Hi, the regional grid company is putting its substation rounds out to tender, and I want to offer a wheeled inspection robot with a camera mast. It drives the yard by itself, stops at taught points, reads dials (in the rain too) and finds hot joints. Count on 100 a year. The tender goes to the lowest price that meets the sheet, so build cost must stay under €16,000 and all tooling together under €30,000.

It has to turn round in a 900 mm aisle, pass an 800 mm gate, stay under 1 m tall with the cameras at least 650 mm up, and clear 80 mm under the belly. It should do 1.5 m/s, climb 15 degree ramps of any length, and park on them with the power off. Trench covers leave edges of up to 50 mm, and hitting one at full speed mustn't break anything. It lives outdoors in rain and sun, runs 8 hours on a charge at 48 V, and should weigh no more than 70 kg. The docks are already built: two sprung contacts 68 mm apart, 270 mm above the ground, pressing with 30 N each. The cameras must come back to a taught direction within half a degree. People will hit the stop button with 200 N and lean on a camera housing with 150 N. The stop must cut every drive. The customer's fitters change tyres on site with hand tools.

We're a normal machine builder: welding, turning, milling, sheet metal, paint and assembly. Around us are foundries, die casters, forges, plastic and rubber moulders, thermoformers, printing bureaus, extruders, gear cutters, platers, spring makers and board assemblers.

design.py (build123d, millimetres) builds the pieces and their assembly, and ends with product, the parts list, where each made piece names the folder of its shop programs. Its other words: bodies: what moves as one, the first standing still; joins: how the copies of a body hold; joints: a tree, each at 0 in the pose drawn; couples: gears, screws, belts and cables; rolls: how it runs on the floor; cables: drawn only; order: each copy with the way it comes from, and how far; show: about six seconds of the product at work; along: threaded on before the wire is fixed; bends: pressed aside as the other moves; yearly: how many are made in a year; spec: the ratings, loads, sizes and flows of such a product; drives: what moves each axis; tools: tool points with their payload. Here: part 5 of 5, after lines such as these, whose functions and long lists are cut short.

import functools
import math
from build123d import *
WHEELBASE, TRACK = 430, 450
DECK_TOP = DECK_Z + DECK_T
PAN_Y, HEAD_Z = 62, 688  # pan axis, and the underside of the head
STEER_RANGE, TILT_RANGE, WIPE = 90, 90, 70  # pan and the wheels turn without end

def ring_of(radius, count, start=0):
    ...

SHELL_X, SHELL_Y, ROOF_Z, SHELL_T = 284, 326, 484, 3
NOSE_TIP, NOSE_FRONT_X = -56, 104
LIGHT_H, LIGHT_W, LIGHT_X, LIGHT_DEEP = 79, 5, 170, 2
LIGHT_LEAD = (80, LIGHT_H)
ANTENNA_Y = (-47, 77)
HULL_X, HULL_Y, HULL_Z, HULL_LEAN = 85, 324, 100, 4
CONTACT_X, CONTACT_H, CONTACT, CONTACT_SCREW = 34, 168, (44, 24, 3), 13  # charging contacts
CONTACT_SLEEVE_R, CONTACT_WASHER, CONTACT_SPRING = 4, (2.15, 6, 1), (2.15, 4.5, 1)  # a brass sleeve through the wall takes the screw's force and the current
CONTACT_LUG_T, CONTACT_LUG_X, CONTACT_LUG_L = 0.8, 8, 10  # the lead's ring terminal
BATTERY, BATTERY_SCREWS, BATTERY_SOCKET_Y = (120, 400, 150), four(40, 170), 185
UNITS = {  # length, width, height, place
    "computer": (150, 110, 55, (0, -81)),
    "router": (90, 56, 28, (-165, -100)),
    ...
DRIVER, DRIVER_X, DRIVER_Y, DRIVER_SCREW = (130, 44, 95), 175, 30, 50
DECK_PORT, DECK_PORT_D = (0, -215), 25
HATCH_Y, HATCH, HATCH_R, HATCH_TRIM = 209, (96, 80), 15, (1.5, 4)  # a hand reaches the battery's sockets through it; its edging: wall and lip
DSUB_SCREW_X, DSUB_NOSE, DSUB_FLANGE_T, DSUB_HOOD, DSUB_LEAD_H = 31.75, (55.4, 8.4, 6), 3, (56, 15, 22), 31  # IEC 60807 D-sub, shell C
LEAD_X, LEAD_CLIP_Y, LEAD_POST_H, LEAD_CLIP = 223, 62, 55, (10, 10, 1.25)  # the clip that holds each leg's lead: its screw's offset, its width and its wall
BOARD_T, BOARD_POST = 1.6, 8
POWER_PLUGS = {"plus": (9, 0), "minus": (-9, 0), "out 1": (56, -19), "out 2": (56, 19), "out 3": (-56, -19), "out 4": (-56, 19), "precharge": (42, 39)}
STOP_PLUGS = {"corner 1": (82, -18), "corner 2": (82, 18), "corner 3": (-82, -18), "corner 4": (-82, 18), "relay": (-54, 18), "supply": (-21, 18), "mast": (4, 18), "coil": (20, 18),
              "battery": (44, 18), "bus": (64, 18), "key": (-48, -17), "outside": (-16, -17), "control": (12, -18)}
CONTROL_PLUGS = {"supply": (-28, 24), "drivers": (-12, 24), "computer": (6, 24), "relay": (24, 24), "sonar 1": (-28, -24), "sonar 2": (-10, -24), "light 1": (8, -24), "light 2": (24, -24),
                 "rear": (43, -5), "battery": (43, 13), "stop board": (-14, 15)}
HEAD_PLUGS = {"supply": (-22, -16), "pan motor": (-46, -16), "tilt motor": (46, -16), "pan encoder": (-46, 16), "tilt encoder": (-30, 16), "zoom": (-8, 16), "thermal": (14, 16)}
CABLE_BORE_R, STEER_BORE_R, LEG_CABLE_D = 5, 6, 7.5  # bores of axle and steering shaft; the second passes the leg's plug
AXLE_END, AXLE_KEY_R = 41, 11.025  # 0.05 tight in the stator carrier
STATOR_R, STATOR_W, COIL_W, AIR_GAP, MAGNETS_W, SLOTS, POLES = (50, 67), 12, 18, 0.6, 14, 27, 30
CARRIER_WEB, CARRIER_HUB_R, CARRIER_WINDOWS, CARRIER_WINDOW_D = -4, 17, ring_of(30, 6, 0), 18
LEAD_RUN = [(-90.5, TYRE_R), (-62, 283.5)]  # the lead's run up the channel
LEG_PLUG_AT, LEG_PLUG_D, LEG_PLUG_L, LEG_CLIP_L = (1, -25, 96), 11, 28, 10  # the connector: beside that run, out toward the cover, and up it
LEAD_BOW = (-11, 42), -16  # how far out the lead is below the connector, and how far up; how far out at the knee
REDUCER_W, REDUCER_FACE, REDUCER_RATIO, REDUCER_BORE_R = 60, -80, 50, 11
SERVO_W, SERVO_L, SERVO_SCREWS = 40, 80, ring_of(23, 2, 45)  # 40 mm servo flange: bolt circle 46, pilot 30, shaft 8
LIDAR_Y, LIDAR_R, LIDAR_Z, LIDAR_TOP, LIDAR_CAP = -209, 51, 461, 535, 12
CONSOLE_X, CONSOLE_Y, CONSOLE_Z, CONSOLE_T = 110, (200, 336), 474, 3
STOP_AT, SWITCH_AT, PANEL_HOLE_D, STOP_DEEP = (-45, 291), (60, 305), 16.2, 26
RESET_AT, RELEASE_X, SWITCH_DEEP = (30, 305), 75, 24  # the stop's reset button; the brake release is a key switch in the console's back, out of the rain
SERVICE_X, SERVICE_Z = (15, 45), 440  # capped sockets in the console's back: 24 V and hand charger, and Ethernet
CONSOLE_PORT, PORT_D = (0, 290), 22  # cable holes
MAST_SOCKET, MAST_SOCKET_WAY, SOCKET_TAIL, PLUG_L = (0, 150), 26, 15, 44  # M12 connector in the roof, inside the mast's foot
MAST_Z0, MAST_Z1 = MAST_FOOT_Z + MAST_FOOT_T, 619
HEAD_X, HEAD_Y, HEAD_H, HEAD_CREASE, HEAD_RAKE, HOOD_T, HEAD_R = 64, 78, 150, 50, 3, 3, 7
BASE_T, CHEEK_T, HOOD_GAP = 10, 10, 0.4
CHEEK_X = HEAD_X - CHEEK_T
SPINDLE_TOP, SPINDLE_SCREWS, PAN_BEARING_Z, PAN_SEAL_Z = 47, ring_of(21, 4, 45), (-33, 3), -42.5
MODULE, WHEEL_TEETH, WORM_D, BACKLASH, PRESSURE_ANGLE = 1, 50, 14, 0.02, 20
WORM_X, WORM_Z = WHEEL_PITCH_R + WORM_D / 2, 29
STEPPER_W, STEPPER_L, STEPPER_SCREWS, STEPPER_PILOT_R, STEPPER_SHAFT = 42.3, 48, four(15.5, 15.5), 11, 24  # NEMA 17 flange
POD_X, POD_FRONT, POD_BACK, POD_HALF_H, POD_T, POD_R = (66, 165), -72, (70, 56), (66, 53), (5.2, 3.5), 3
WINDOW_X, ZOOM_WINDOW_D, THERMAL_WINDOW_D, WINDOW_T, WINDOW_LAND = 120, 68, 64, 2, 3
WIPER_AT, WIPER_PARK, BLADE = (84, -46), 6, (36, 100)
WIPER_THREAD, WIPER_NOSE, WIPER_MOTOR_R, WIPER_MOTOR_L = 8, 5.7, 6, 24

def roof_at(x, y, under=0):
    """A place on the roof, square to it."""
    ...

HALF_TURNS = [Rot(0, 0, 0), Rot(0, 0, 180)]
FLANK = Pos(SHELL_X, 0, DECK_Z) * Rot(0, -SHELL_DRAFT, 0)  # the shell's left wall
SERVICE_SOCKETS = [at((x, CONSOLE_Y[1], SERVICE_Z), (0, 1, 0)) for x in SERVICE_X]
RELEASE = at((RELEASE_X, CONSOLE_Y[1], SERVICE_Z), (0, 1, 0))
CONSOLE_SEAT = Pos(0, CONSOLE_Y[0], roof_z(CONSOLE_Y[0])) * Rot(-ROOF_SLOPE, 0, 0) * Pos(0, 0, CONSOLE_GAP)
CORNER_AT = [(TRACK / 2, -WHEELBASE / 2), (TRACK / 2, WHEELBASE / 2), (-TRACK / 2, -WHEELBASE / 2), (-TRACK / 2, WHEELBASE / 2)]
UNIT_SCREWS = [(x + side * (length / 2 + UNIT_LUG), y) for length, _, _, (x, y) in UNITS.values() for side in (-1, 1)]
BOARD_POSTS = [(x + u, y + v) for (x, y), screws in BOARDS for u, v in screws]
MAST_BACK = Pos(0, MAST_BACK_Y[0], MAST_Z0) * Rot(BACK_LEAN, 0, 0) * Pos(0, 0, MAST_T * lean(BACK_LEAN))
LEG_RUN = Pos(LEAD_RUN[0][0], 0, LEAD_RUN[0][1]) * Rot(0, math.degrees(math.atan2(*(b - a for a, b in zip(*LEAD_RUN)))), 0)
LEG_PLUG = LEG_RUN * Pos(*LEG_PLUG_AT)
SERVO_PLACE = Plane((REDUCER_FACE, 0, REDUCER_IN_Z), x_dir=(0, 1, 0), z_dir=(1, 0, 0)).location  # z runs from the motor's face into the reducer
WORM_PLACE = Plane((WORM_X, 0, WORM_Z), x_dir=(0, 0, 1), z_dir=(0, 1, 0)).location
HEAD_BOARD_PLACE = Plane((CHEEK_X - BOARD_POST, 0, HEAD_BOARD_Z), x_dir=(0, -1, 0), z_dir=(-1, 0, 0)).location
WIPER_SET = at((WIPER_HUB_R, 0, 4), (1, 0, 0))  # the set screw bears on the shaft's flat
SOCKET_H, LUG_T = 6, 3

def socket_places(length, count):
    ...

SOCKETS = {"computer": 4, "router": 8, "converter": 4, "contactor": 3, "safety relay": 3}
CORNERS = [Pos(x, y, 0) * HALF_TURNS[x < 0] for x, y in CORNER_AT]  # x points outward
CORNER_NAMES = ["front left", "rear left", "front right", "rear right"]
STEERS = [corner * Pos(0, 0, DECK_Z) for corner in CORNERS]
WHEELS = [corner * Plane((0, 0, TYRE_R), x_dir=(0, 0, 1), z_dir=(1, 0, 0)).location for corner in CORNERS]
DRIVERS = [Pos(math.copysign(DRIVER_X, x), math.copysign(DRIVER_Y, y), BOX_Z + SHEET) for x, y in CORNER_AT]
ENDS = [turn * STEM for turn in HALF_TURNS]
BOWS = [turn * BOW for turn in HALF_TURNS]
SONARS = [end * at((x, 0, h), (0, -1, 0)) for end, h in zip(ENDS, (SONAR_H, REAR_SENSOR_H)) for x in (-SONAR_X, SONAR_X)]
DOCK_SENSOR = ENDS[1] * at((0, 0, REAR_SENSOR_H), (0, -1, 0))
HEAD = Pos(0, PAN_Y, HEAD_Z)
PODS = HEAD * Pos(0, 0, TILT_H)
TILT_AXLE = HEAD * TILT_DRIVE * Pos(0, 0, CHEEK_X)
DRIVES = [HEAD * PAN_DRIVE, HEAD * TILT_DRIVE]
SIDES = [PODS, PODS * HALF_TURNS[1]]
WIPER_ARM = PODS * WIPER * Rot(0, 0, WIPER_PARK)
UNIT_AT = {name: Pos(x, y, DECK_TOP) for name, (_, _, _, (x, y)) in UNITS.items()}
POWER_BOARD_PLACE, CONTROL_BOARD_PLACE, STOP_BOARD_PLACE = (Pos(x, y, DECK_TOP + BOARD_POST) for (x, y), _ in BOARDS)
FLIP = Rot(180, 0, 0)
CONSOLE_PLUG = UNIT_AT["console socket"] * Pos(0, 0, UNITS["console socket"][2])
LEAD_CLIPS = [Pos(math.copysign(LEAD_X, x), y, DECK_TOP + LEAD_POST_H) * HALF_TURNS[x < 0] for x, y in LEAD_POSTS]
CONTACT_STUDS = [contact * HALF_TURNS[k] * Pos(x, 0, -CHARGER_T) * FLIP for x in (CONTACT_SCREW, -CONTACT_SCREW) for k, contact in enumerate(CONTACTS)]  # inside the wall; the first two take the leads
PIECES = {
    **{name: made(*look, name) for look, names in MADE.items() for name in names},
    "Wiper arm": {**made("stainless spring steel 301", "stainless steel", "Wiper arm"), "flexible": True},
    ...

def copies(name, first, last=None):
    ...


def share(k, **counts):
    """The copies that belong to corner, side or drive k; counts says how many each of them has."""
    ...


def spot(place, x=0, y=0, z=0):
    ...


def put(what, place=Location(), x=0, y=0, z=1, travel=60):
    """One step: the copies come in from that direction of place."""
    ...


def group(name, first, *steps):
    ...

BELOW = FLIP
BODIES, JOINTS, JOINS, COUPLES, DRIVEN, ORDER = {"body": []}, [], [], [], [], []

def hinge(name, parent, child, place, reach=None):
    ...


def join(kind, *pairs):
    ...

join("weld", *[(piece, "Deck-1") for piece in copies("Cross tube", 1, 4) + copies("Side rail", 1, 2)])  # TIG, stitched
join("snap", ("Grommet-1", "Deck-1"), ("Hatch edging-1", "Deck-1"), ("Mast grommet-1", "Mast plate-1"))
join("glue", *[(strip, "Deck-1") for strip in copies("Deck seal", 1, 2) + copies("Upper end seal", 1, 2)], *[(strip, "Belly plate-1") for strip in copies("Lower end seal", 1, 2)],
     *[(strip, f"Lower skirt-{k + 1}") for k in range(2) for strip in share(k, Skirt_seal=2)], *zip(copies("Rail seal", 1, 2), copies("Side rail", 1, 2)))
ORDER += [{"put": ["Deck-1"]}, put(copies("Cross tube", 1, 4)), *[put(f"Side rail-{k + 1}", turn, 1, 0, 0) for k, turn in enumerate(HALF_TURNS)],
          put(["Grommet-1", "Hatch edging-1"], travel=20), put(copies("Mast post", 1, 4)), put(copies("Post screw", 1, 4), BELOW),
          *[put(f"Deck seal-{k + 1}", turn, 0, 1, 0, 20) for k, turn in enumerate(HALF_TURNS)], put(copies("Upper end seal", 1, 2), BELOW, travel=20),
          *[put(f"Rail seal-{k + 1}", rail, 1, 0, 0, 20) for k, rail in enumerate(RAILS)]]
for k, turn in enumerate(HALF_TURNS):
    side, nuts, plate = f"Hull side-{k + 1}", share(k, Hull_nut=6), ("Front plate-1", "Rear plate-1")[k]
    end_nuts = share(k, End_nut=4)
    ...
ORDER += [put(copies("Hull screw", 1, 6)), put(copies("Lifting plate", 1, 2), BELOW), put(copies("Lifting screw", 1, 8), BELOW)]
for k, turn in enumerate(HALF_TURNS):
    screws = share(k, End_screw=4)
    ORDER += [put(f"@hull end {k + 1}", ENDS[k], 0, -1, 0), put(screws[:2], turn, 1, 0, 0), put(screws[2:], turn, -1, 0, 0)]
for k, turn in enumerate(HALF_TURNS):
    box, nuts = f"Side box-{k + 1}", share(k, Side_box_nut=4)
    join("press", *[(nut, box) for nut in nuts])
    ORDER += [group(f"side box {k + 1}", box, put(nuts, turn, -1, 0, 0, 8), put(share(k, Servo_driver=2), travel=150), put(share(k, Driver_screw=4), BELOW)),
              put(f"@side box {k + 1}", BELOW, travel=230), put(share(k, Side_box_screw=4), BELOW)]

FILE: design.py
# ---------------------------------------------------------------- the four corners
# The corners have no springs. At 1.5 bar each tyre gives 4 mm under its 196 N (50 N/mm), so all four stay down over 16 mm of twist
# A 50 mm step at full speed then puts 250 N m on the steering shaft: 7 kN on bearings that bear 32, and 170 MPa in the shaft.
# The same step puts 180 MPa in the arm, which bears 240.
# 15 degrees ask 6.8 N m of each motor, for any time. On 20 the uphill tyres pass only 6.5 N m, and the downhill motors give 11 of their 27 peak for the length of a ramp.
# The brakes hold 105 N a tyre, so on 20 degrees at a friction of 0.5 they stop it with about 300 N against 269.
# The rim slides over the stator on two guide studs in its tapped holes, and the outer cover enters the brake's hub with the coil fed
# A tyre is changed on the robot, with the air let out: wheel cover and bead ring come off, and motor and brake stay shut.
# The motor's connector is mated outside the arm: its plug stands out of the flank on 65 of free lead, and the socket is drawn out to it. The pair then snaps into its clip under the cover.
# The steering's range is the controller's; the hard stop lies beyond it, at 125 degrees, and guards the cables.
for k, (name, steer, wheel) in enumerate(zip(CORNER_NAMES, STEERS, WHEELS)):
    one = lambda piece: f"{piece}-{k + 1}"
    arm, hub, rotor = f"{name} arm", f"{name} wheel", f"{name} steering rotor"
    BODIES[arm] = share(k, Wheel_arm=1, Arm_cover=2, Arm_cover_screw=8, Steering_shaft=1, Shaft_screw=4, Steering_key=1, Steering_bearing_inner=2, Steering_spacer=1, Bearing_nut=1, Reducer_output=1, Limit_disc=1, Steering_nut=1, Axle=1, Axle_screw=4,
                        Axle_key=1, Stator_carrier=1, Hub_stator=1, Hub_windings=1, Hall_board=1, Brake_body=1, Brake_screw=3, Inboard_bearing_inner=1, Outboard_bearing_inner=1, Wave_washer=1, Axle_circlip=1,
                        Wheel_encoder=1, Encoder_screw=2, Axle_potting=1, Plug_clip=1, Motor_plug=1, Leg_socket=1, Lead_bush=1)
    BODIES[hub] = share(k, Rim=1, Tyre=1, Tyre_valve=1, Magnet_ring=1, Inner_hub_cover=1, Outer_hub_cover=1, Hub_O_ring=2, Rim_screw=12, Hub_seal=1, Inboard_bearing_outer=1, Outboard_bearing_outer=1, Brake_disc=1, Hub_dome=1,
                        Dome_O_ring=1, Dome_screw=3, Encoder_magnet=1, Wheel_cover=1, Wheel_cover_screw=4, Bead_ring=1, Bead_ring_screw=6)
    BODIES[rotor] = share(k, Servo_rotor=1, Reducer_input=1)
    hinge(f"{name} steer", "body", arm, steer, [-STEER_RANGE, STEER_RANGE])
    hinge(hub, arm, hub, Pos(wheel.position) * Rot(0, 90, 0))
    hinge(rotor, "body", rotor, steer * SERVO_PLACE)
    COUPLES.append({"follows": rotor, "drive": f"{name} steer", "ratio": REDUCER_RATIO, "between": [one("Reducer input"), one("Reducer output")], "unit": True})
    DRIVEN += [{"joint": f"{name} steer", "by": [one("Servo case"), one("Servo rotor")], "rated": 14, "peak": 40, "speed": 180},
               {"joint": hub, "by": [one("Hub stator"), one("Magnet ring")], "rated": 9, "peak": 27, "speed": 800, "brake": True}]
    inner, outer = share(k, Steering_bearing_inner=2), share(k, Steering_bearing_outer=2)
    join("press", *[(ring_, one("Steering housing")) for ring_ in outer], (one("Steering seal"), one("Steering housing")), (one("Steering key"), one("Steering shaft")), (one("Axle key"), one("Axle")),
         (one("Stator carrier"), one("Axle")), (one("Inboard bearing outer"), one("Inner hub cover")), (one("Hub seal"), one("Inner hub cover")), (one("Outboard bearing outer"), one("Outer hub cover")),
         (one("Tyre"), one("Rim")), (one("Lead bush"), one("Steering shaft")))
    join("snap", (one("Axle circlip"), one("Axle")), (one("Motor plug"), one("Plug clip")))
    join("glue", (one("Hub stator"), one("Stator carrier")), (one("Magnet ring"), one("Rim")), (one("Encoder magnet"), one("Hub dome")), (one("Axle potting"), one("Axle")),
         (one("Plug clip"), one("Wheel arm")))
    rim_screws, cover_screws, covers, o_rings = share(k, Rim_screw=12), share(k, Arm_cover_screw=8), share(k, Arm_cover=2), share(k, Hub_O_ring=2)
    ORDER += [
        group(f"{name} hub motor", one("Axle"),
              group(f"{name} inner cover", one("Inner hub cover"), put([one("Inboard bearing inner"), one("Inboard bearing outer")], wheel, z=-1), put(one("Hub seal"), wheel, z=-1), put(o_rings[0], wheel)),
              put(f"@{name} inner cover", wheel, travel=100), put(one("Axle key"), wheel, 1, 0, 0, 10),
              group(f"{name} stator", one("Stator carrier"), put(share(k, Hub_stator=1, Hub_windings=1, Hall_board=1), wheel, z=-1), put(share(k, Brake_body=1, Brake_disc=1), wheel), put(share(k, Brake_screw=3), wheel)),
              put(f"@{name} stator", wheel, travel=70),
              group(f"{name} rim", one("Rim"), put(one("Magnet ring"), wheel)),
              put(f"@{name} rim", wheel, travel=90), put(rim_screws[:6], wheel, z=-1), put(one("Tyre valve"), wheel, z=-1, travel=30),
              group(f"{name} outer cover", one("Outer hub cover"), put(o_rings[1], wheel, z=-1), put(one("Dome O-ring"), wheel)),
              put(f"@{name} outer cover", wheel), put(rim_screws[6:], wheel), put([one("Outboard bearing inner"), one("Outboard bearing outer")], wheel), put(one("Wave washer"), wheel), put(one("Axle circlip"), wheel),
              put(one("Wheel encoder"), wheel), put(share(k, Encoder_screw=2), wheel), {"put": [one("Axle potting")], "in_place": "poured"},
              group(f"{name} dome", one("Hub dome"), put(one("Encoder magnet"), wheel, z=-1)),
              put(f"@{name} dome", wheel), put(share(k, Dome_screw=3), wheel),
              put(one("Tyre"), wheel, travel=100), put(one("Bead ring"), wheel), put(share(k, Bead_ring_screw=6), wheel), put(one("Wheel cover"), wheel), put(share(k, Wheel_cover_screw=4), wheel)),
        group(f"{name} leg", one("Wheel arm"), put(one("Steering shaft")), put(one("Lead bush")), put(share(k, Shaft_screw=4)), put(f"@{name} hub motor", wheel, travel=130), put(share(k, Axle_screw=4), wheel, z=-1),
              put(one("Plug clip"), steer, 0, -1, 0), put(share(k, Motor_plug=1, Leg_socket=1), steer, 0, -1, 0),
              put(covers[0], steer, 0, -1, 0), put(cover_screws[:4], steer, 0, -1, 0), put(covers[1], steer, 0, 1, 0), put(cover_screws[4:], steer, 0, 1, 0)),
        group(f"{name} bearing housing", one("Steering housing"), put([inner[0], outer[0]], BELOW), put(one("Steering seal"), BELOW), put(one("Steering spacer")), put([inner[1], outer[1]])),
        put(f"@{name} bearing housing", BELOW), put(share(k, Housing_screw=4), BELOW), put(f"@{name} leg", BELOW, travel=345), put(one("Bearing nut"), travel=90), put(one("Steering key"), steer, 1, 0, 0, 10),
        group(f"{name} steering drive", share(k, Reducer_housing=1, Reducer_output=1, Reducer_input=1), put(share(k, Servo_case=1, Servo_rotor=1), steer, -1, 0, 0), put(share(k, Servo_screw=2), steer, -1, 0, 0, 90),
              put(one("Stop screw"))),
        put(f"@{name} steering drive", travel=90), put(share(k, Reducer_screw=4)), put(one("Limit disc")), put(one("Steering nut")),
        put(one("Lead standoff")), put(one("Lead clip")), put(one("Lead clip screw")),
    ]

# ---------------------------------------------------------------- electrics, shell and mast
# Nose, tail, console and charging box are bedded in non-setting butyl, which is left undrawn; it also fills the slit round each lifting plate
# The battery goes in with the belly plate, and is plugged in from above, through the deck's hatch. In service it is unplugged there, and lowered on the belly plate with the robot on a stand.
# The shell is held 200 above its seat while the console's loom and the shell's other leads are plugged in.
join("glue", *[(piece, "Shell-1") for piece in copies("Fixing block", 1, 4) + ["Lidar seal-1"]], *zip(copies("Light strip", 1, 2), copies("Nose", 1, 2)), ("Mast gasket-1", "Mast foot-1"),
     *[(seal, "Console-1") for seal in copies("Console seal", 1, 2)])
join("weld", ("Mast channel-1", "Mast foot-1"), ("Mast back-1", "Mast channel-1"), ("Mast back-1", "Mast foot-1"), ("Mast plate-1", "Mast channel-1"))  # TIG, unbroken
# The channel's front is welded to the foot from inside, before the back goes in. The back's top seam, which no torch reaches, takes seam sealer, which is left undrawn
ORDER += [group("lidar", "Lidar base-1", put(copies("Lidar post", 1, 3), BELOW), put(copies("Lidar base screw", 1, 3)), put("Lidar O-ring-1"),
                put(["Lidar body-1", "Lidar window-1", "Lidar cap-1"]), put(copies("Lidar screw", 1, 3), BELOW)),
          put("@lidar"), put(copies("Post screw", 5, 7), BELOW),
          put(["Computer-1", "Router-1", "Converter-1", "Contactor-1", "Safety relay-1", "Console socket-1"]), put(copies("Unit screw", 1, len(UNIT_SCREWS))), put(copies("Board standoff", 1, len(BOARD_POSTS))),
          put(["Power board-1", "Control board-1", "Stop board-1"]), put(copies("Board screw", 1, len(BOARD_POSTS))),
          group("battery", "Belly plate-1", put(copies("Lower end seal", 1, 2)), put("Battery-1"), put(copies("Battery screw", 1, 4), BELOW)),
          put("@battery", BELOW, travel=260), put(copies("Belly screw", 1, 6), BELOW),
          *[step for k, turn in enumerate(HALF_TURNS) for step in (group(f"skirt {k + 1}", f"Lower skirt-{k + 1}", put(share(k, Skirt_seal=2), turn, -1, 0, 0)),
                                                                   put(f"@skirt {k + 1}", turn, 1, 0, 0), put(f"Upper skirt-{k + 1}", turn, 1, 0, 0), put(share(k, Skirt_screw=4), turn, 1, 0, 0))],
          group("shell", "Shell-1", put(copies("Fixing block", 1, 4), BELOW),
                *[step for k, bow in enumerate(BOWS) for step in (put(f"Nose-{k + 1}", bow, 0, -1, 0), put(share(k, Nose_screw=4), bow, 0, 1, 0), put(f"Light strip-{k + 1}", bow, 0, -1, 0))],
                put(copies("Antenna", 1, 2)), put(copies("Antenna nut", 1, 2), BELOW), put("Mast socket-1"), put("Socket nut-1", BELOW), put("Lidar seal-1", travel=80),
                group("console", "Console-1", put("Release key switch-1", RELEASE), {"put": ["Panel nut-4"], "path": [[0, -SWITCH_DEEP, 0], [0, 0, -40]]},
                      put(["Stop button body-1", "Stop button head-1"]), put(["Main switch-1", "Reset button-1"]), put(copies("Panel nut", 1, 3), BELOW),
                      put(["Service socket-1", "Data socket-1"], y=1, z=0), {"put": copies("Socket nut", 2, 3), "path": [[0, -15, 0], [0, 0, -40]]},
                      put(copies("Console seal", 1, 2), CONSOLE_SEAT, z=-1)),
                put("@console"), put(copies("Console screw", 1, 4), roof_at(*CONSOLE_PORT), z=-1)),
          put(copies("Roof washer", 1, 2), travel=20), put("Console plug-1"), put(copies("Console plug screw", 1, 2)), put("@shell", travel=240),
          *[put(share(k, Shell_screw=4), turn * FLANK, 1, 0, 0) for k, turn in enumerate(HALF_TURNS)],
          *[{"put": [f"Block washer-{n}" for n in pair], "path": [[0, 0, -10], [0, side * 60, 0]]} for side, pair in ((1, (1, 2)), (-1, (3, 4)))], put(copies("Block screw", 1, 4), BELOW, travel=20)]

# ---------------------------------------------------------------- head
# Each worm is hardened, and run in with its wheel until the marks are 4 long (330 MPa at the rated torque); then its bracket is slid up to take out the play.
# Both run in synthetic PTFE worm-gear grease, friction 0.1: 0.55 N m x 50 x 0.40 = 11 N m, and 7.7 at a friction of 0.17.
WORM_PARTS = dict(Worm=1, Worm_bearing_inner=2, Worm_nut=1, Stepper_shaft=1)
BODIES["head"] = ["Head base-1", "Pan hub-1", "Pan seal-1", "Slip ring rotor-1", "Slip ring standoff-1", "Slip ring screw-1", "Left cheek-1", "Right cheek-1", "Head board-1", "Hood-1",
                  *share(0, Pan_hub_screw=4, Pan_bearing_outer=2, Tilt_bearing_outer=2, Cheek_screw=4, Head_standoff=4, Head_board_screw=4, Hood_screw=4, Encoder_reader=2, Reader_screw=4, Worm_bracket=2, Bracket_screw=4,
                         Worm_bearing_outer=4, Worm_spacer=2, Bearing_retainer=2, Retainer_screw=4, Stepper_caps=2, Stepper_stator=2, Stepper_screw=8)]
BODIES["pods"] = ["Tilt shaft-1", "Left pod plate-1", "Right pod plate-1", "Zoom camera-1", "Thermal camera-1", "Zoom pod-1", "Thermal pod-1", "Zoom window-1", "Thermal window-1", "Light sensor-1", "Wiper motor-1", "Tilt stop screw-1",
                  *copies("Head circlip", 2, 3), *share(1, Encoder_ring=1, Worm_wheel=1, Worm_wheel_key=1),
                  *share(0, Tilt_bearing_inner=2, Tilt_O_ring=2, Pod_nut=2, Camera_bracket=2, Shelf_screw=4, Camera_screw=4, Pod_screw=8)]
BODIES["wiper"] = ["Wiper shaft-1", "Wiper hub-1", "Wiper arm-1", "Wiper set screw-1", *copies("Wiper screw", 1, 2), "Wiper backing-1", "Wiper blade-1"]
hinge("pan", "body", "head", HEAD)
hinge("tilt", "head", "pods", TILT_AXLE, [-TILT_RANGE, TILT_RANGE])  # the hard stop lies 5 degrees beyond, and guards the camera leads
hinge("wiper", "pods", "wiper", WIPER_ARM * FLIP, [0, WIPE])
DRIVEN.append({"joint": "wiper", "by": ["Wiper motor-1", "Wiper shaft-1"], "rated": 0.1, "peak": 0.15, "speed": 180})
WORM_STEPS = []
for k, (name, drive, shaft) in enumerate(zip(("pan", "tilt"), DRIVES, ("Pan spindle-1", "Tilt shaft-1"))):
    one = lambda piece: f"{piece}-{k + 1}"
    BODIES[f"{name} worm"] = share(k, **WORM_PARTS)
    hinge(f"{name} worm", "head", f"{name} worm", drive * WORM_PLACE)
    COUPLES.append({"follows": f"{name} worm", "drive": name, "ratio": WHEEL_TEETH * (1, -1)[k], "between": [one("Worm"), one("Worm wheel")]})
    DRIVEN.append({"joint": name, "by": [one("Stepper stator"), one("Stepper shaft")], "rated": 3.5, "peak": 7, "speed": (60, 40)[k]})
    join("press", (one("Worm wheel key"), shaft))
    join("glue", (one("Encoder ring"), shaft))
    bearings = list(zip(share(k, Worm_bearing_inner=2), share(k, Worm_bearing_outer=2)))
    WORM_STEPS.append([
        put(one("Encoder ring"), drive, travel=130), put(one("Encoder reader"), drive, -1, 0, 0, 20), put(share(k, Reader_screw=2), drive), put(one("Worm wheel key"), drive, 1, 0, 0, 10), put(one("Worm wheel"), drive, travel=130),
        put(one("Head circlip"), drive, travel=120),
        group(f"{name} worm", one("Worm"), put(list(bearings[1]), drive, 0, -1, 0), put(one("Worm spacer"), drive, 0, -1, 0), put(list(bearings[0]), drive, 0, -1, 0), put(one("Worm nut"), drive, 0, -1, 0)),
        group(f"{name} worm drive", one("Worm bracket"), put(f"@{name} worm", drive, 0, -1, 0, 70),
              put([one("Stepper caps"), one("Stepper stator"), one("Stepper shaft")], drive, 0, 1, 0), put(share(k, Stepper_screw=4), drive, 0, -1, 0, 20),
              put(one("Bearing retainer"), drive, 0, -1, 0), put(share(k, Retainer_screw=2), drive, 0, -1, 0)),
        put(f"@{name} worm drive", drive, 1, 0, 0), put(share(k, Bracket_screw=2), drive)])
join("press", *[(ring_, "Pan hub-1") for ring_ in ("Pan bearing outer-1", "Pan bearing outer-2", "Pan seal-1")],
     ("Tilt bearing outer-1", "Left cheek-1"), ("Tilt bearing outer-2", "Right cheek-1"))
join("snap", *zip(copies("Head circlip", 1, 3), ("Pan spindle-1", "Tilt shaft-1", "Tilt shaft-1")))
join("glue", ("Slip ring body-1", "Pan spindle-1"), ("Zoom window-1", "Zoom pod-1"), ("Thermal window-1", "Thermal pod-1"), ("Light sensor-1", "Thermal pod-1"))
join("clamp", ("Wiper backing-1", "Wiper arm-1"))
# The hood's seams and the pods' rebates are closed by formed-in-place silicone gaskets, which are left undrawn
POD_STEPS = []
for k, (side, plate, camera_, pod_, fittings) in enumerate(zip(SIDES, ("Left pod plate-1", "Right pod plate-1"), ("Zoom camera-1", "Thermal camera-1"), ("Zoom pod-1", "Thermal pod-1"), (
        [put("Zoom window-1", y=-1, z=0), put(["Wiper motor-1", "Wiper shaft-1"], y=1, z=0, travel=35),
         group("wiper", "Wiper hub-1", put("Wiper arm-1", WIPER_ARM), put(copies("Wiper screw", 1, 2), WIPER_ARM), put(["Wiper backing-1", "Wiper blade-1"], WIPER_ARM, 0, 1, 0)),
         put("@wiper", WIPER_ARM), put("Wiper set screw-1", WIPER_ARM * WIPER_SET, travel=10)],
        [put("Thermal window-1", y=-1, z=0), put("Light sensor-1", y=-1, z=0)]))):
    screws = share(k, Pod_screw=4)
    POD_STEPS += [put(plate, side, 1, 0, 0), put(f"Pod nut-{k + 1}", side, 1, 0, 0), *[put("Tilt stop screw-1", side, 1, 0, 0)] * (not k),
                  group(f"camera {k + 1}", f"Camera bracket-{k + 1}", put(camera_), put(share(k, Camera_screw=2), BELOW)), put(f"@camera {k + 1}", side, 1, 0, 0), put(share(k, Shelf_screw=2), side, 1, 0, 0),
                  group(f"pod {k + 1}", pod_, *fittings), put(f"@pod {k + 1}", side, 1, 0, 0, 110), put(screws[:2]), put(screws[2:], y=1, z=0)]
ORDER += [
    group("camera head", "Head base-1",
          group("pan hub", "Pan hub-1", put(["Pan bearing inner-1", "Pan bearing outer-1"], BELOW), put("Pan seal-1", BELOW), put("Pan spacer-1"), put(["Pan bearing inner-2", "Pan bearing outer-2"])),
          put("@pan hub", BELOW), put(copies("Pan hub screw", 1, 4), BELOW), put("Pan spindle-1", BELOW, travel=110), *WORM_STEPS[0],
          put("Slip ring standoff-1"), put(["Slip ring body-1", "Slip ring rotor-1"]), put("Slip ring screw-1"),
          group("tilt frame", "Right cheek-1", put(["Tilt bearing inner-2", "Tilt bearing outer-2"], TILT_AXLE),
                group("tilt shaft", "Tilt shaft-1", put("Tilt O-ring-2", TILT_AXLE, z=-1)), put("@tilt shaft", TILT_AXLE), *WORM_STEPS[1], put("Head circlip-3", TILT_AXLE), put("Tilt O-ring-1", TILT_AXLE),
                group("left cheek", "Left cheek-1", put(["Tilt bearing inner-1", "Tilt bearing outer-1"], TILT_AXLE, z=-1), put(copies("Head standoff", 1, 4), TILT_AXLE, z=-1), put("Head board-1", TILT_AXLE, z=-1),
                      put(copies("Head board screw", 1, 4), TILT_AXLE, z=-1)),
                put("@left cheek", TILT_AXLE)),
          put("@tilt frame", travel=80), put(copies("Cheek screw", 1, 4), BELOW), put("Hood-1", travel=160), put(copies("Hood screw", 1, 4)), *POD_STEPS,
          put("Spindle O-ring-1", BELOW), put("Neck-1", BELOW), put("Neck plug-1", y=-1, z=0), put("Neck flange-1", BELOW), put(copies("Spindle screw", 1, 4), BELOW)),
    group("mast", "Mast channel-1", put("Mast foot-1", BELOW), put("Mast back-1", MAST_BACK, 0, 1, 0), put("Mast plate-1"), put("Mast gasket-1", BELOW), put("Mast grommet-1", travel=20),
          put("@camera head"), put(copies("Neck screw", 1, 4), BELOW, travel=25),
          *[{"put": share(k, Neck_nut=2), "path": [[0, 0, 12], [0, side * 60, 0]]} for k, side in enumerate((1, -1))]),
    put("Mast plug-1"), put("@mast"), put(copies("Mast screw", 1, 4), travel=20)]


# ---------------------------------------------------------------- cables
# Each cable is laid before the step that closes its way, and tied to the deck or its neighbours. The leads of mast socket, antennas and lights have 250 to spare and the mast's own a hand's length,
# so that shell and mast lift off and are unplugged; ties and these spare lengths are left undrawn
def cable(d, finish, *stretches):
    """Each stretch is a body and the corners that lie on it; a corner is rounded to 3.3 diameters."""
    path = [(body, Vector(p)) for body, *corners in stretches for p in corners]
    heading = [(b - a).normalized() for (_, a), (_, b) in zip(path, path[1:])]
    through = [(*path[0], heading[0])]
    for (body, p), u, v in zip(path[1:], heading, heading[1:]):
        half, r = math.radians(u.get_angle(v)) / 2, 3.3 * d
        middle = [(body, p + (v - u).normalized() * r * (1 / math.cos(half) - 1), (u + v).normalized())] if half > 0.3 else []
        through += [(body, p - u * r * math.tan(half), u), *middle, (body, p + v * r * math.tan(half), v)] if half > 0.01 else [(body, p, u)]
    through.append((*path[-1], heading[-1]))
    return {"d": d, "finish": finish, "through": [[body, [round(c, 2) for c in p], [round(c, 3) for c in u]] for body, p, u in through]}


def within(place, *corners):
    return [spot(place, *p) for p in corners]


def over(start, z, *way_on):
    """Up from a socket, along at height z by the places between, and down (or up) to the last."""
    *between, end = way_on
    return [start, (*start[:2], z), *[(x, y, z) for x, y in between], (*end[:2], z), end]


def socket(name, k, y=0):
    length, _, height, _ = UNITS[name]
    return spot(UNIT_AT[name], socket_places(length, SOCKETS[name])[k], y, height + SOCKET_H)


def driver_socket(k, n, y=0):
    """From the inside out: supply, CAN, steering, stop board, wheel."""
    sx, sy = (math.copysign(1, v) for v in CORNER_AT[k])
    return spot(DRIVERS[k], sx * socket_places(DRIVER[0] - 10, 5)[n], sy * y, DRIVER[2] + SOCKET_H)


battery_socket = lambda x, y=0: (x, BATTERY_SOCKET_Y + y, HULL_Z + BATTERY[2] + SOCKET_H)

power_plug = lambda name: spot(POWER_BOARD_PLACE, *POWER_PLUGS[name], BOARD_T)
stop_plug = lambda name: spot(STOP_BOARD_PLACE, *STOP_PLUGS[name], BOARD_T)
control_plug = lambda name: spot(CONTROL_BOARD_PLACE, *CONTROL_PLUGS[name], BOARD_T)
head_plug = lambda name, out: within(HEAD * HEAD_BOARD_PLACE, (*HEAD_PLUGS[name], BOARD_T), (*HEAD_PLUGS[name], BOARD_T + out))
RED, SHEATH, SIGNAL = "red plastic", "black rubber", "grey plastic"
fixed = lambda d, finish, corners: cable(d, finish, ("body", *corners))
mast_socket = lambda k: spot(roof_at(*MAST_SOCKET), *ring_of(4.5, 5)[k], -SOCKET_TAIL)
to_console = lambda start, z, x, *via: over(start, z, *via, (x, CONSOLE_LEAD_Y, DECK_TOP + DSUB_LEAD_H)) + [console_socket(x)]
console_socket = lambda x: spot(UNIT_AT["console socket"], x, -UNITS["console socket"][1] / 2, DSUB_LEAD_H)
in_console = lambda k, z: [(CONSOLE_PORT[0] + x, CONSOLE_PORT[1] + y, height) for x, y in ring_of(3, 6)[k:k + 1] for height in (LOOM_END, z)]
to_top = lambda k, place, deep: in_console(k, 438) + [(*place, 438), (*place, CONSOLE_Z - deep)]
to_back = lambda k, place, deep: in_console(k, SERVICE_Z) + within(place, (0, 0, -deep - 14), (0, 0, -deep))
CONSOLE_LEAD_Y, LOOM_END, LOOM_X = 256, 426, 165
CABLES = [
    # 48 V
    fixed(7, RED, over(battery_socket(4.5, 3), 410, (60, 160), socket("contactor", 0))),
    fixed(7, RED, over(socket("contactor", 2), 418, power_plug("plus"))),
    fixed(7, SHEATH, over(battery_socket(-4.5, 3), 372, power_plug("minus"))),
    fixed(3, RED, over(battery_socket(13, -5), 364, (26, 120), stop_plug("battery"))),
    fixed(3, RED, over(stop_plug("bus"), 358, (40, 36), power_plug("precharge"))),
    fixed(4, SHEATH, over(battery_socket(0, -6), 384, (-80, 155), socket("converter", 3))),
    *[fixed(7.5, SHEATH, over(power_plug(f"out {k + 1}"), 374 - 10 * (k % 2), driver_socket(k, 0))) for k in range(4)],
    *[fixed(3, finish, [battery_socket(35 * side), (35 * side, BATTERY_SOCKET_Y, 275), *within(ENDS[1], (-4 * side, 30, CONTACT_H), (-4 * side, -6, CONTACT_H)),
                        *within(stud * Pos(CONTACT_LUG_X, 0, CONTACT_WASHER[2] + CONTACT_LUG_L), (0, 0, 8), (0, 0, 0))]) for side, finish, stud in zip((1, -1), (RED, SHEATH), CONTACT_STUDS)],
    *[fixed(d, finish, [battery_socket(x), (x, BATTERY_SOCKET_Y, DECK_TOP + DSUB_LEAD_H), console_socket(x)]) for d, finish, x in ((3, SIGNAL, 24), (4, SHEATH, -24))],
    # 24 V, 12 V and the stop circuit
    fixed(3, SHEATH, over(socket("converter", 2, -3), 392, socket("computer", 0))),
    fixed(3, SHEATH, over(socket("converter", 0, -3), 378, socket("router", 0))),
    fixed(3, SHEATH, over(socket("converter", 0, 3), 385, (-95, 0), (-95, -140), (-15, -165), (-3, LIDAR_Y, LIDAR_Z))),
    fixed(3, SHEATH, over(socket("converter", 1, -3), 398, (30, 20), control_plug("supply"))),
    fixed(4, SHEATH, over(socket("converter", 1, 3), 388, stop_plug("supply"))),
    fixed(6, SHEATH, over(socket("safety relay", 0, -3), 402, (150, 70), stop_plug("relay"))),
    fixed(4, SHEATH, over(stop_plug("mast"), 440, mast_socket(0))),
    fixed(3, SIGNAL, over(socket("safety relay", 0, 4), 390, (150, 124), socket("contactor", 1, 4))),
    fixed(3, SIGNAL, to_console(socket("safety relay", 1, 4), 397, 16, (150, 160), (40, 168))),
    fixed(3, SIGNAL, to_console(socket("safety relay", 1), 402, 8, (150, 156), (32, 164))),
    fixed(3, SIGNAL, over(socket("safety relay", 2, -4), 394, control_plug("relay"))),
    fixed(3, SIGNAL, over(stop_plug("coil"), 394, socket("contactor", 1, -4))),
    fixed(4, SIGNAL, over(stop_plug("control"), 390, control_plug("stop board"))),
    fixed(4, SHEATH, to_console(stop_plug("key"), 378, -16, (-34, 200))),
    fixed(3, SHEATH, to_console(stop_plug("outside"), 377, -8, (-28, 5), (-28, 200))),
    *[fixed(4, SHEATH, over(stop_plug(f"corner {k + 1}"), 356, driver_socket(k, 3))) for k in range(4)],
    # the console's loom, with its slack in a loop, and its branches inside the console
    fixed(9, SHEATH, [*within(CONSOLE_PLUG, (DSUB_HOOD[0] / 2, 0, 13), (LOOM_X, 0, 13)), (LOOM_X, 257, 413), (*CONSOLE_PORT, 392), (*CONSOLE_PORT, LOOM_END)]),
    *[fixed(3, SIGNAL, to_top(k, place, deep)) for k, place, deep in ((0, SWITCH_AT, SWITCH_DEEP), (1, RESET_AT, SWITCH_DEEP), (3, STOP_AT, STOP_DEEP))],
    *[fixed(d, SHEATH, to_back(k, place, deep)) for d, k, place, deep in ((4, 2, SERVICE_SOCKETS[0], SOCKET_TAIL), (3, 4, SERVICE_SOCKETS[1], SOCKET_TAIL), (4, 5, RELEASE, SWITCH_DEEP))],
    # CAN, RS-485, Ethernet, aerials, sensors and lights
    fixed(3, SIGNAL, over(socket("computer", 3), 404, control_plug("computer"))),
    fixed(3, SIGNAL, over(battery_socket(-13, -5), 368, (-22, 140), (95, 40), (95, -58), control_plug("battery"))),
    fixed(3, SIGNAL, over(control_plug("drivers"), 352, driver_socket(0, 1, 6))),
    *[fixed(3, SIGNAL, over(driver_socket(a, 1, y), z, driver_socket(b, 1, y))) for a, b, y, z in ((0, 1, -6, 300), (1, 3, 6, 372), (3, 2, -6, 300))],
    fixed(4, SIGNAL, over(socket("router", 6), 404, socket("computer", 1))),
    fixed(4, SIGNAL, over(socket("router", 5), 412, (-10, -160), (2, LIDAR_Y, LIDAR_Z))),
    *[fixed(3, SIGNAL, over(socket("router", 3 + k), 430 - 6 * k, (12 * k - 9, 110), mast_socket(3 + k))) for k in range(2)],
    fixed(2.5, SIGNAL, over(socket("computer", 2), 416, (22, 110), mast_socket(1))),
    fixed(7, SHEATH, [(*MAST_SOCKET, ROOF_Z + PLUG_L), (*MAST_SOCKET, ROOF_Z + PLUG_L + 14), (0, PAN_Y, MAST_Z1 - 22), spot(HEAD, 0, 0, SPINDLE_TOP - 24)]),
    *[fixed(2.5, SHEATH, over(socket("router", k + 1), 412 - 16 * k, (-110, y), (0, y, ROOF_Z - 14))) for k, y in enumerate(ANTENNA_Y)],
    *[fixed(3, SIGNAL, over(control_plug(f"sonar {k + 1}"), 352 + 6 * k, (8 * k - 4, -168), (8 * k - 4, DECK_PORT[1], 275)) + within(sonar, (0, 0, -45), (0, 0, -22))) for k, sonar in enumerate(SONARS[:2])],
    *[fixed(3, SIGNAL, over(control_plug("rear"), 376 + 4 * k, (100, 60), (40, 200), (5 - 4 * k, HATCH_Y + 32, 205)) + within(sensor, (0, 0, -42), (0, 0, -22)))
      for k, sensor in enumerate((SONARS[2], DOCK_SENSOR, SONARS[3]))],
    fixed(3, SIGNAL, to_console(socket("router", 7), 392, 0, (-90, 0), (20, 170))),
    *[fixed(2.5, SIGNAL, over(control_plug(f"light {k + 1}"), z, *via)[:-1] + within(bow, (LIGHT_LEAD[0], 25, LIGHT_H), (LIGHT_LEAD[0], NOSE_TIP + LIGHT_DEEP, LIGHT_H)))
      for k, (bow, z, via) in enumerate(zip(BOWS, (366, 391), ([(52, -168), (52, -255, 0)], [(95, 0), (-35, 110), (-35, 270, 0)])))],
]
for k, (name, corner, wheel) in enumerate(zip(CORNER_NAMES, CORNERS, WHEELS)):
    (x, y), arm = CORNER_AT[k], f"{name} arm"
    sx, sy = math.copysign(1, x), math.copysign(1, y)
    servo, start = spot(STEERS[k] * SERVO_PLACE, 0, SERVO_W / 2 + 6, 14 - SERVO_L), driver_socket(k, 4)
    held = spot(LEAD_CLIPS[k], z=LEG_CABLE_D / 2 + LEAD_CLIP[2])
    CABLES.append(fixed(5, SHEATH, over(driver_socket(k, 2, 8), 410, (sx * 100, sy * 60, 0))[:-1] + [(sx * 86, sy * 140, 440), (*servo[:2], 440), servo]))
    # the leg's lead, from the driver down the steering shaft to its socket in the arm; the motor's, from its plug into the axle, where its cores part
    CABLES += [cable(LEG_CABLE_D, SHEATH, ("body", start, (*start[:2], held[2]), (held[0], sy * 110, held[2]), (sx * 165, sy * 176, 384), (sx * 165, sy * 176, 452), spot(corner, 0, 0, 452)),
                     (arm, *within(corner, (0, 0, LEAD_RUN[1][1]), (LEAD_RUN[1][0], LEAD_BOW[1], LEAD_RUN[1][1])), *within(corner * LEG_PLUG, (0, 0, LEG_PLUG_L + 5), (0, 0, LEG_PLUG_L)))),
               cable(LEG_CABLE_D, SHEATH, (arm, *within(corner * LEG_PLUG, (0, 0, -LEG_PLUG_L), (0, 0, -LEG_PLUG_L - 9.5)), *within(corner * LEG_RUN, (0, *LEAD_BOW[0]), (0, 0, 0)), spot(wheel, z=-40))),
               cable(4.5, SHEATH, (arm, *within(wheel, (0, 1.4, -40), (0, 1.4, -14.5), (STATOR_R[0] + 3, 1.4, -14.5)))),
               cable(2.5, SIGNAL, (arm, *within(wheel, (0, -2.3, -40), (0, -2.3, AXLE_END))))]
    CABLES.append(cable(1.8, SIGNAL, (arm, *within(wheel, (STATOR_R[0] + 4.5, 9, -COIL_W - 0.9), (31, 6, -COIL_W - 0.9), (31, 6, CARRIER_WEB)))))  # Hall board to brake
CABLES += [
    cable(3, SHEATH, ("head", *head_plug("supply", HEAD_X - 19.6), *within(HEAD, (0, 22, 53.5), (0, 3, 53.5)))),
    cable(3, SHEATH, ("head", *head_plug("pan motor", 16), *within(HEAD, (30, 66, 78), (30, 66, BASE_T + WORM_Z + STEPPER_W / 2)))),
    cable(3, SHEATH, ("head", *head_plug("tilt motor", 16), *within(HEAD, (10, -66, 111), (WORM_Z + STEPPER_W / 2 - CHEEK_X, -66, 111)))),
    cable(2.5, SIGNAL, ("head", *head_plug("pan encoder", 69), *within(HEAD, (-25, 66, 135), (-25, 66, 13.5), (-25, 11, 13.5)))),
    cable(2.5, SIGNAL, ("head", *head_plug("tilt encoder", 30), *within(HEAD, (-50.5, 60, 135), (-50.5, 60, 53), (-50.5, 11, 53)))),
]
for side, plug, x, socket_y, fitting_y in ((1, "zoom", 19, 35, WIPER_NOSE + WIPER_MOTOR_L), (-1, "thermal", 7, 31, 9)):
    # each camera's supply and its Ethernet lead lie in a loop above the tilt shaft, which pays out as the pods tilt
    into_pod = lambda y: ("pods", *within(PODS, (x, y, 14), (x, y, 0), (side * (94 - y), y, 0), (side * (94 - y), 48 + y, 0), (side * (117.5 + y), 48 + y, 0), (side * (117.5 + y), socket_y, 0)))
    CABLES += [cable(3, SHEATH, ("head", *head_plug(plug, CHEEK_X - BOARD_POST - BOARD_T - x), *within(HEAD, (x, 60, 142), (x, 60, 111), (x, 1.7, 111))), into_pod(1.7)),
               cable(3, SIGNAL, ("head", *within(HEAD, (side * 1.6, -2.5, 53.7), (x / 2, -45, 66), (x, -45, 122), (x, -1.7, 122))), into_pod(-1.7)),
               # the cores for wiper or light sensor branch off in the supply lead's plug, and are drawn from the camera's socket
               cable(3, SHEATH, ("pods", *within(PODS, (side * 125, socket_y, 0), (side * 125, 47, 0), (side * 125, 47, -42), (side * WIPER_AT[0], -32, WIPER_AT[1]), (side * WIPER_AT[0], POD_FRONT + fitting_y, WIPER_AT[1]))))]

SPIN = round(math.degrees(math.atan2(WHEELBASE, TRACK)))  # steering angle for a turn on the spot
steered = lambda *angles: {f"{name} steer": angle for name, angle in zip(CORNER_NAMES, angles)}
product = {
    "name": "Wheeled inspection robot with camera mast",
    "yearly": 100,
    "pieces": PIECES,
    "bodies": BODIES,
    "joints": JOINTS,
    "joins": JOINS,
    "couples": COUPLES,
    "drives": DRIVEN,
    "bends": [["Wiper blade-1", "Zoom pod-1"], ["Wiper blade-1", "Zoom window-1"]],
    "rolls": {"along": [0, -1, 0], "wheels": [[f"{name} wheel", f"Tyre-{k + 1}"] for k, name in enumerate(CORNER_NAMES)]},
    "tools": [{"on": "Zoom window-1", "at": spot(PODS, WINDOW_X, POD_FRONT), "payload_kg": 0}],
    # 48 V: battery 35 Ah, 100 A fuse -> contactor 100 A -> power board (4 x 25 A fuses, 10 mm2 in, 2 x 2.5 mm2 out) -> four two-axis drivers; 1.2 A on the level, 84 A with all eight motors at peak.
    #   Each driver feeds its corner: the hub motor (4 A, 12 A peak) by one 7.5 mm lead down the steering shaft, with a connector in the arm (3 x 1 mm2 phases, and 6 x 0.25 mm2 for
    #   the brake, the encoder's supply and its serial pair, which also carries the Hall states); the steering servo (3 A, 9 A peak) and its encoder by a 5 mm cable.
    #   The leg's lead is a torsion loom, rated 360 degrees a metre: nine loose fine-strand cores in a sliding braid. It is held only by the lead clip and the plug clip, 490 apart,
    #   so the steering twists it 185 degrees a metre. Its plug at the driver is 11 across too, and passes the arm's slots, the shaft's bore and the bush.
    #   CAN runs from the battery through the control board and the four drivers. The battery reports voltage, current, charge and cell temperatures, and warns before it cuts off.
    #   The bus ends in 120 ohm in the battery and in the front right driver; the other nodes have their terminators off.
    # 48 V, 10 A fuse: battery -> converter, not switched by the contactor; the converter fuses each of its outputs. The main switch wakes the battery's protection board.
    #   The charging contacts and two ways of the service socket go to its charge port (10 A), whose diode keeps them dead off the charger. The charge current tells that the robot has docked.
    # 24 V, 10 A: converter -> computer (25 W), router (6 W) and stop board, where each lead has its fuse at the rail: the head's logic and cameras (0.5 A, fused at 1 A), and the relay's three contacts:
    #   1, fused at 1 A with the relay's own supply (2 W): first torque-off input of each driver, precharge relay, contactor coil (4 W) and the brakes' low-side switch.
    #   2, fused at 5 A: second torque-off input of each driver, and the high side of the four brakes (19 W each to open, 5 W to hold).
    #   3, fused at 2.5 A ahead of the mast's two 1.5 A ways: the head's motor rail (1.4 A, 2.3 A peak), for pan and tilt steppers (1.7 A peak a phase) and wiper motor.
    #   The 17 ways of mast connector and slip ring: logic 24 V (1), motor 24 V (2), 0 V (3), screen (1), RS-485 from the computer to the head board (2), Ethernet from the router to each camera (8).
    #   The head board reads both ring encoders and the light sensor, and makes 12 V for the cameras and the wiper's encoder, whose outputs the controller pulls up to 3.3 V.
    # 12 V, 3 A: converter -> lidar (9 W; Ethernet to the router), and -> control board -> four sonars, dock sensor and light strips.
    # Stop: the button's two NC contacts -> safety relay, whose three contacts open: all eleven drives lose their supply, the drivers their torque, and the brakes close, whatever the motors
    #   generate or the software does. A 26 V suppressor takes the coils' current down to a quarter in 12 ms, which is 22 mm at full speed.
    #   Computer and cameras stay on. It starts again only by the reset button, and only if the contactor's mirror contact shows it open.
    # Precharge: battery, 3 A fuse in the pack -> stop board (1 A fuse, relay, 10 ohm; 5.5 A at most) -> 2 A fuse on the power board -> bus. So both leads are fused where they are tapped.
    #   The control board lets the contactor close when the drivers report 90 % of the battery's voltage, which it has by CAN and from a divider on the stop board.
    # Release: while it is held, the key opens the brakes from the converter, or from 24 V on the service socket, so that the robot can be pushed. One contact switches their high side
    #   and another their low side, so neither opens them alone. The control board reads both and won't drive with one shut; the key's NC contact lies in the stop button's first channel.
    # Console: stop, reset, key, main switch, service socket and Ethernet come down one loom to the D-sub socket on the deck.
    # Run time: computer, router, relay, contactor, lidar, lights, sensors and cameras 60 W, idle drivers 12 W; driving half the time, wheels and steering 58 W and brakes 20 W;
    #   aiming a quarter of the time, 34 W. With the converter's loss that is 128 W, and 80 % of 1680 Wh lasts 10 h on the level; 8 h leave 40 W for ramps.
    "cables": CABLES,
    "order": ORDER,
    "show": [
        {"move": {"roll": 450}, "seconds": 1.5},
        {"move": {**steered(-SPIN, SPIN, SPIN, -SPIN), "pan": -60, "tilt": -30}, "seconds": 1.2},
        {"move": {"pan": 120, "tilt": 20, "wiper": WIPE}, "seconds": 1.8},
        {"move": {**steered(*[STEER_RANGE] * 4), "tilt": -75, "wiper": 0}, "seconds": 1.2},
        {"move": {**steered(0, 0, 0, 0), "pan": 0, "tilt": 0}, "seconds": 1.3},
    ],
    "spec": {"grams": 70000, "volts": 48, "run_hours": 8,
             "loads": [{"on": "Stop button head-1", "newtons": 200, "way": [0, 0, -1]}, {"on": "Zoom pod-1", "newtons": 150, "way": [0, 0, -1]}]},
}
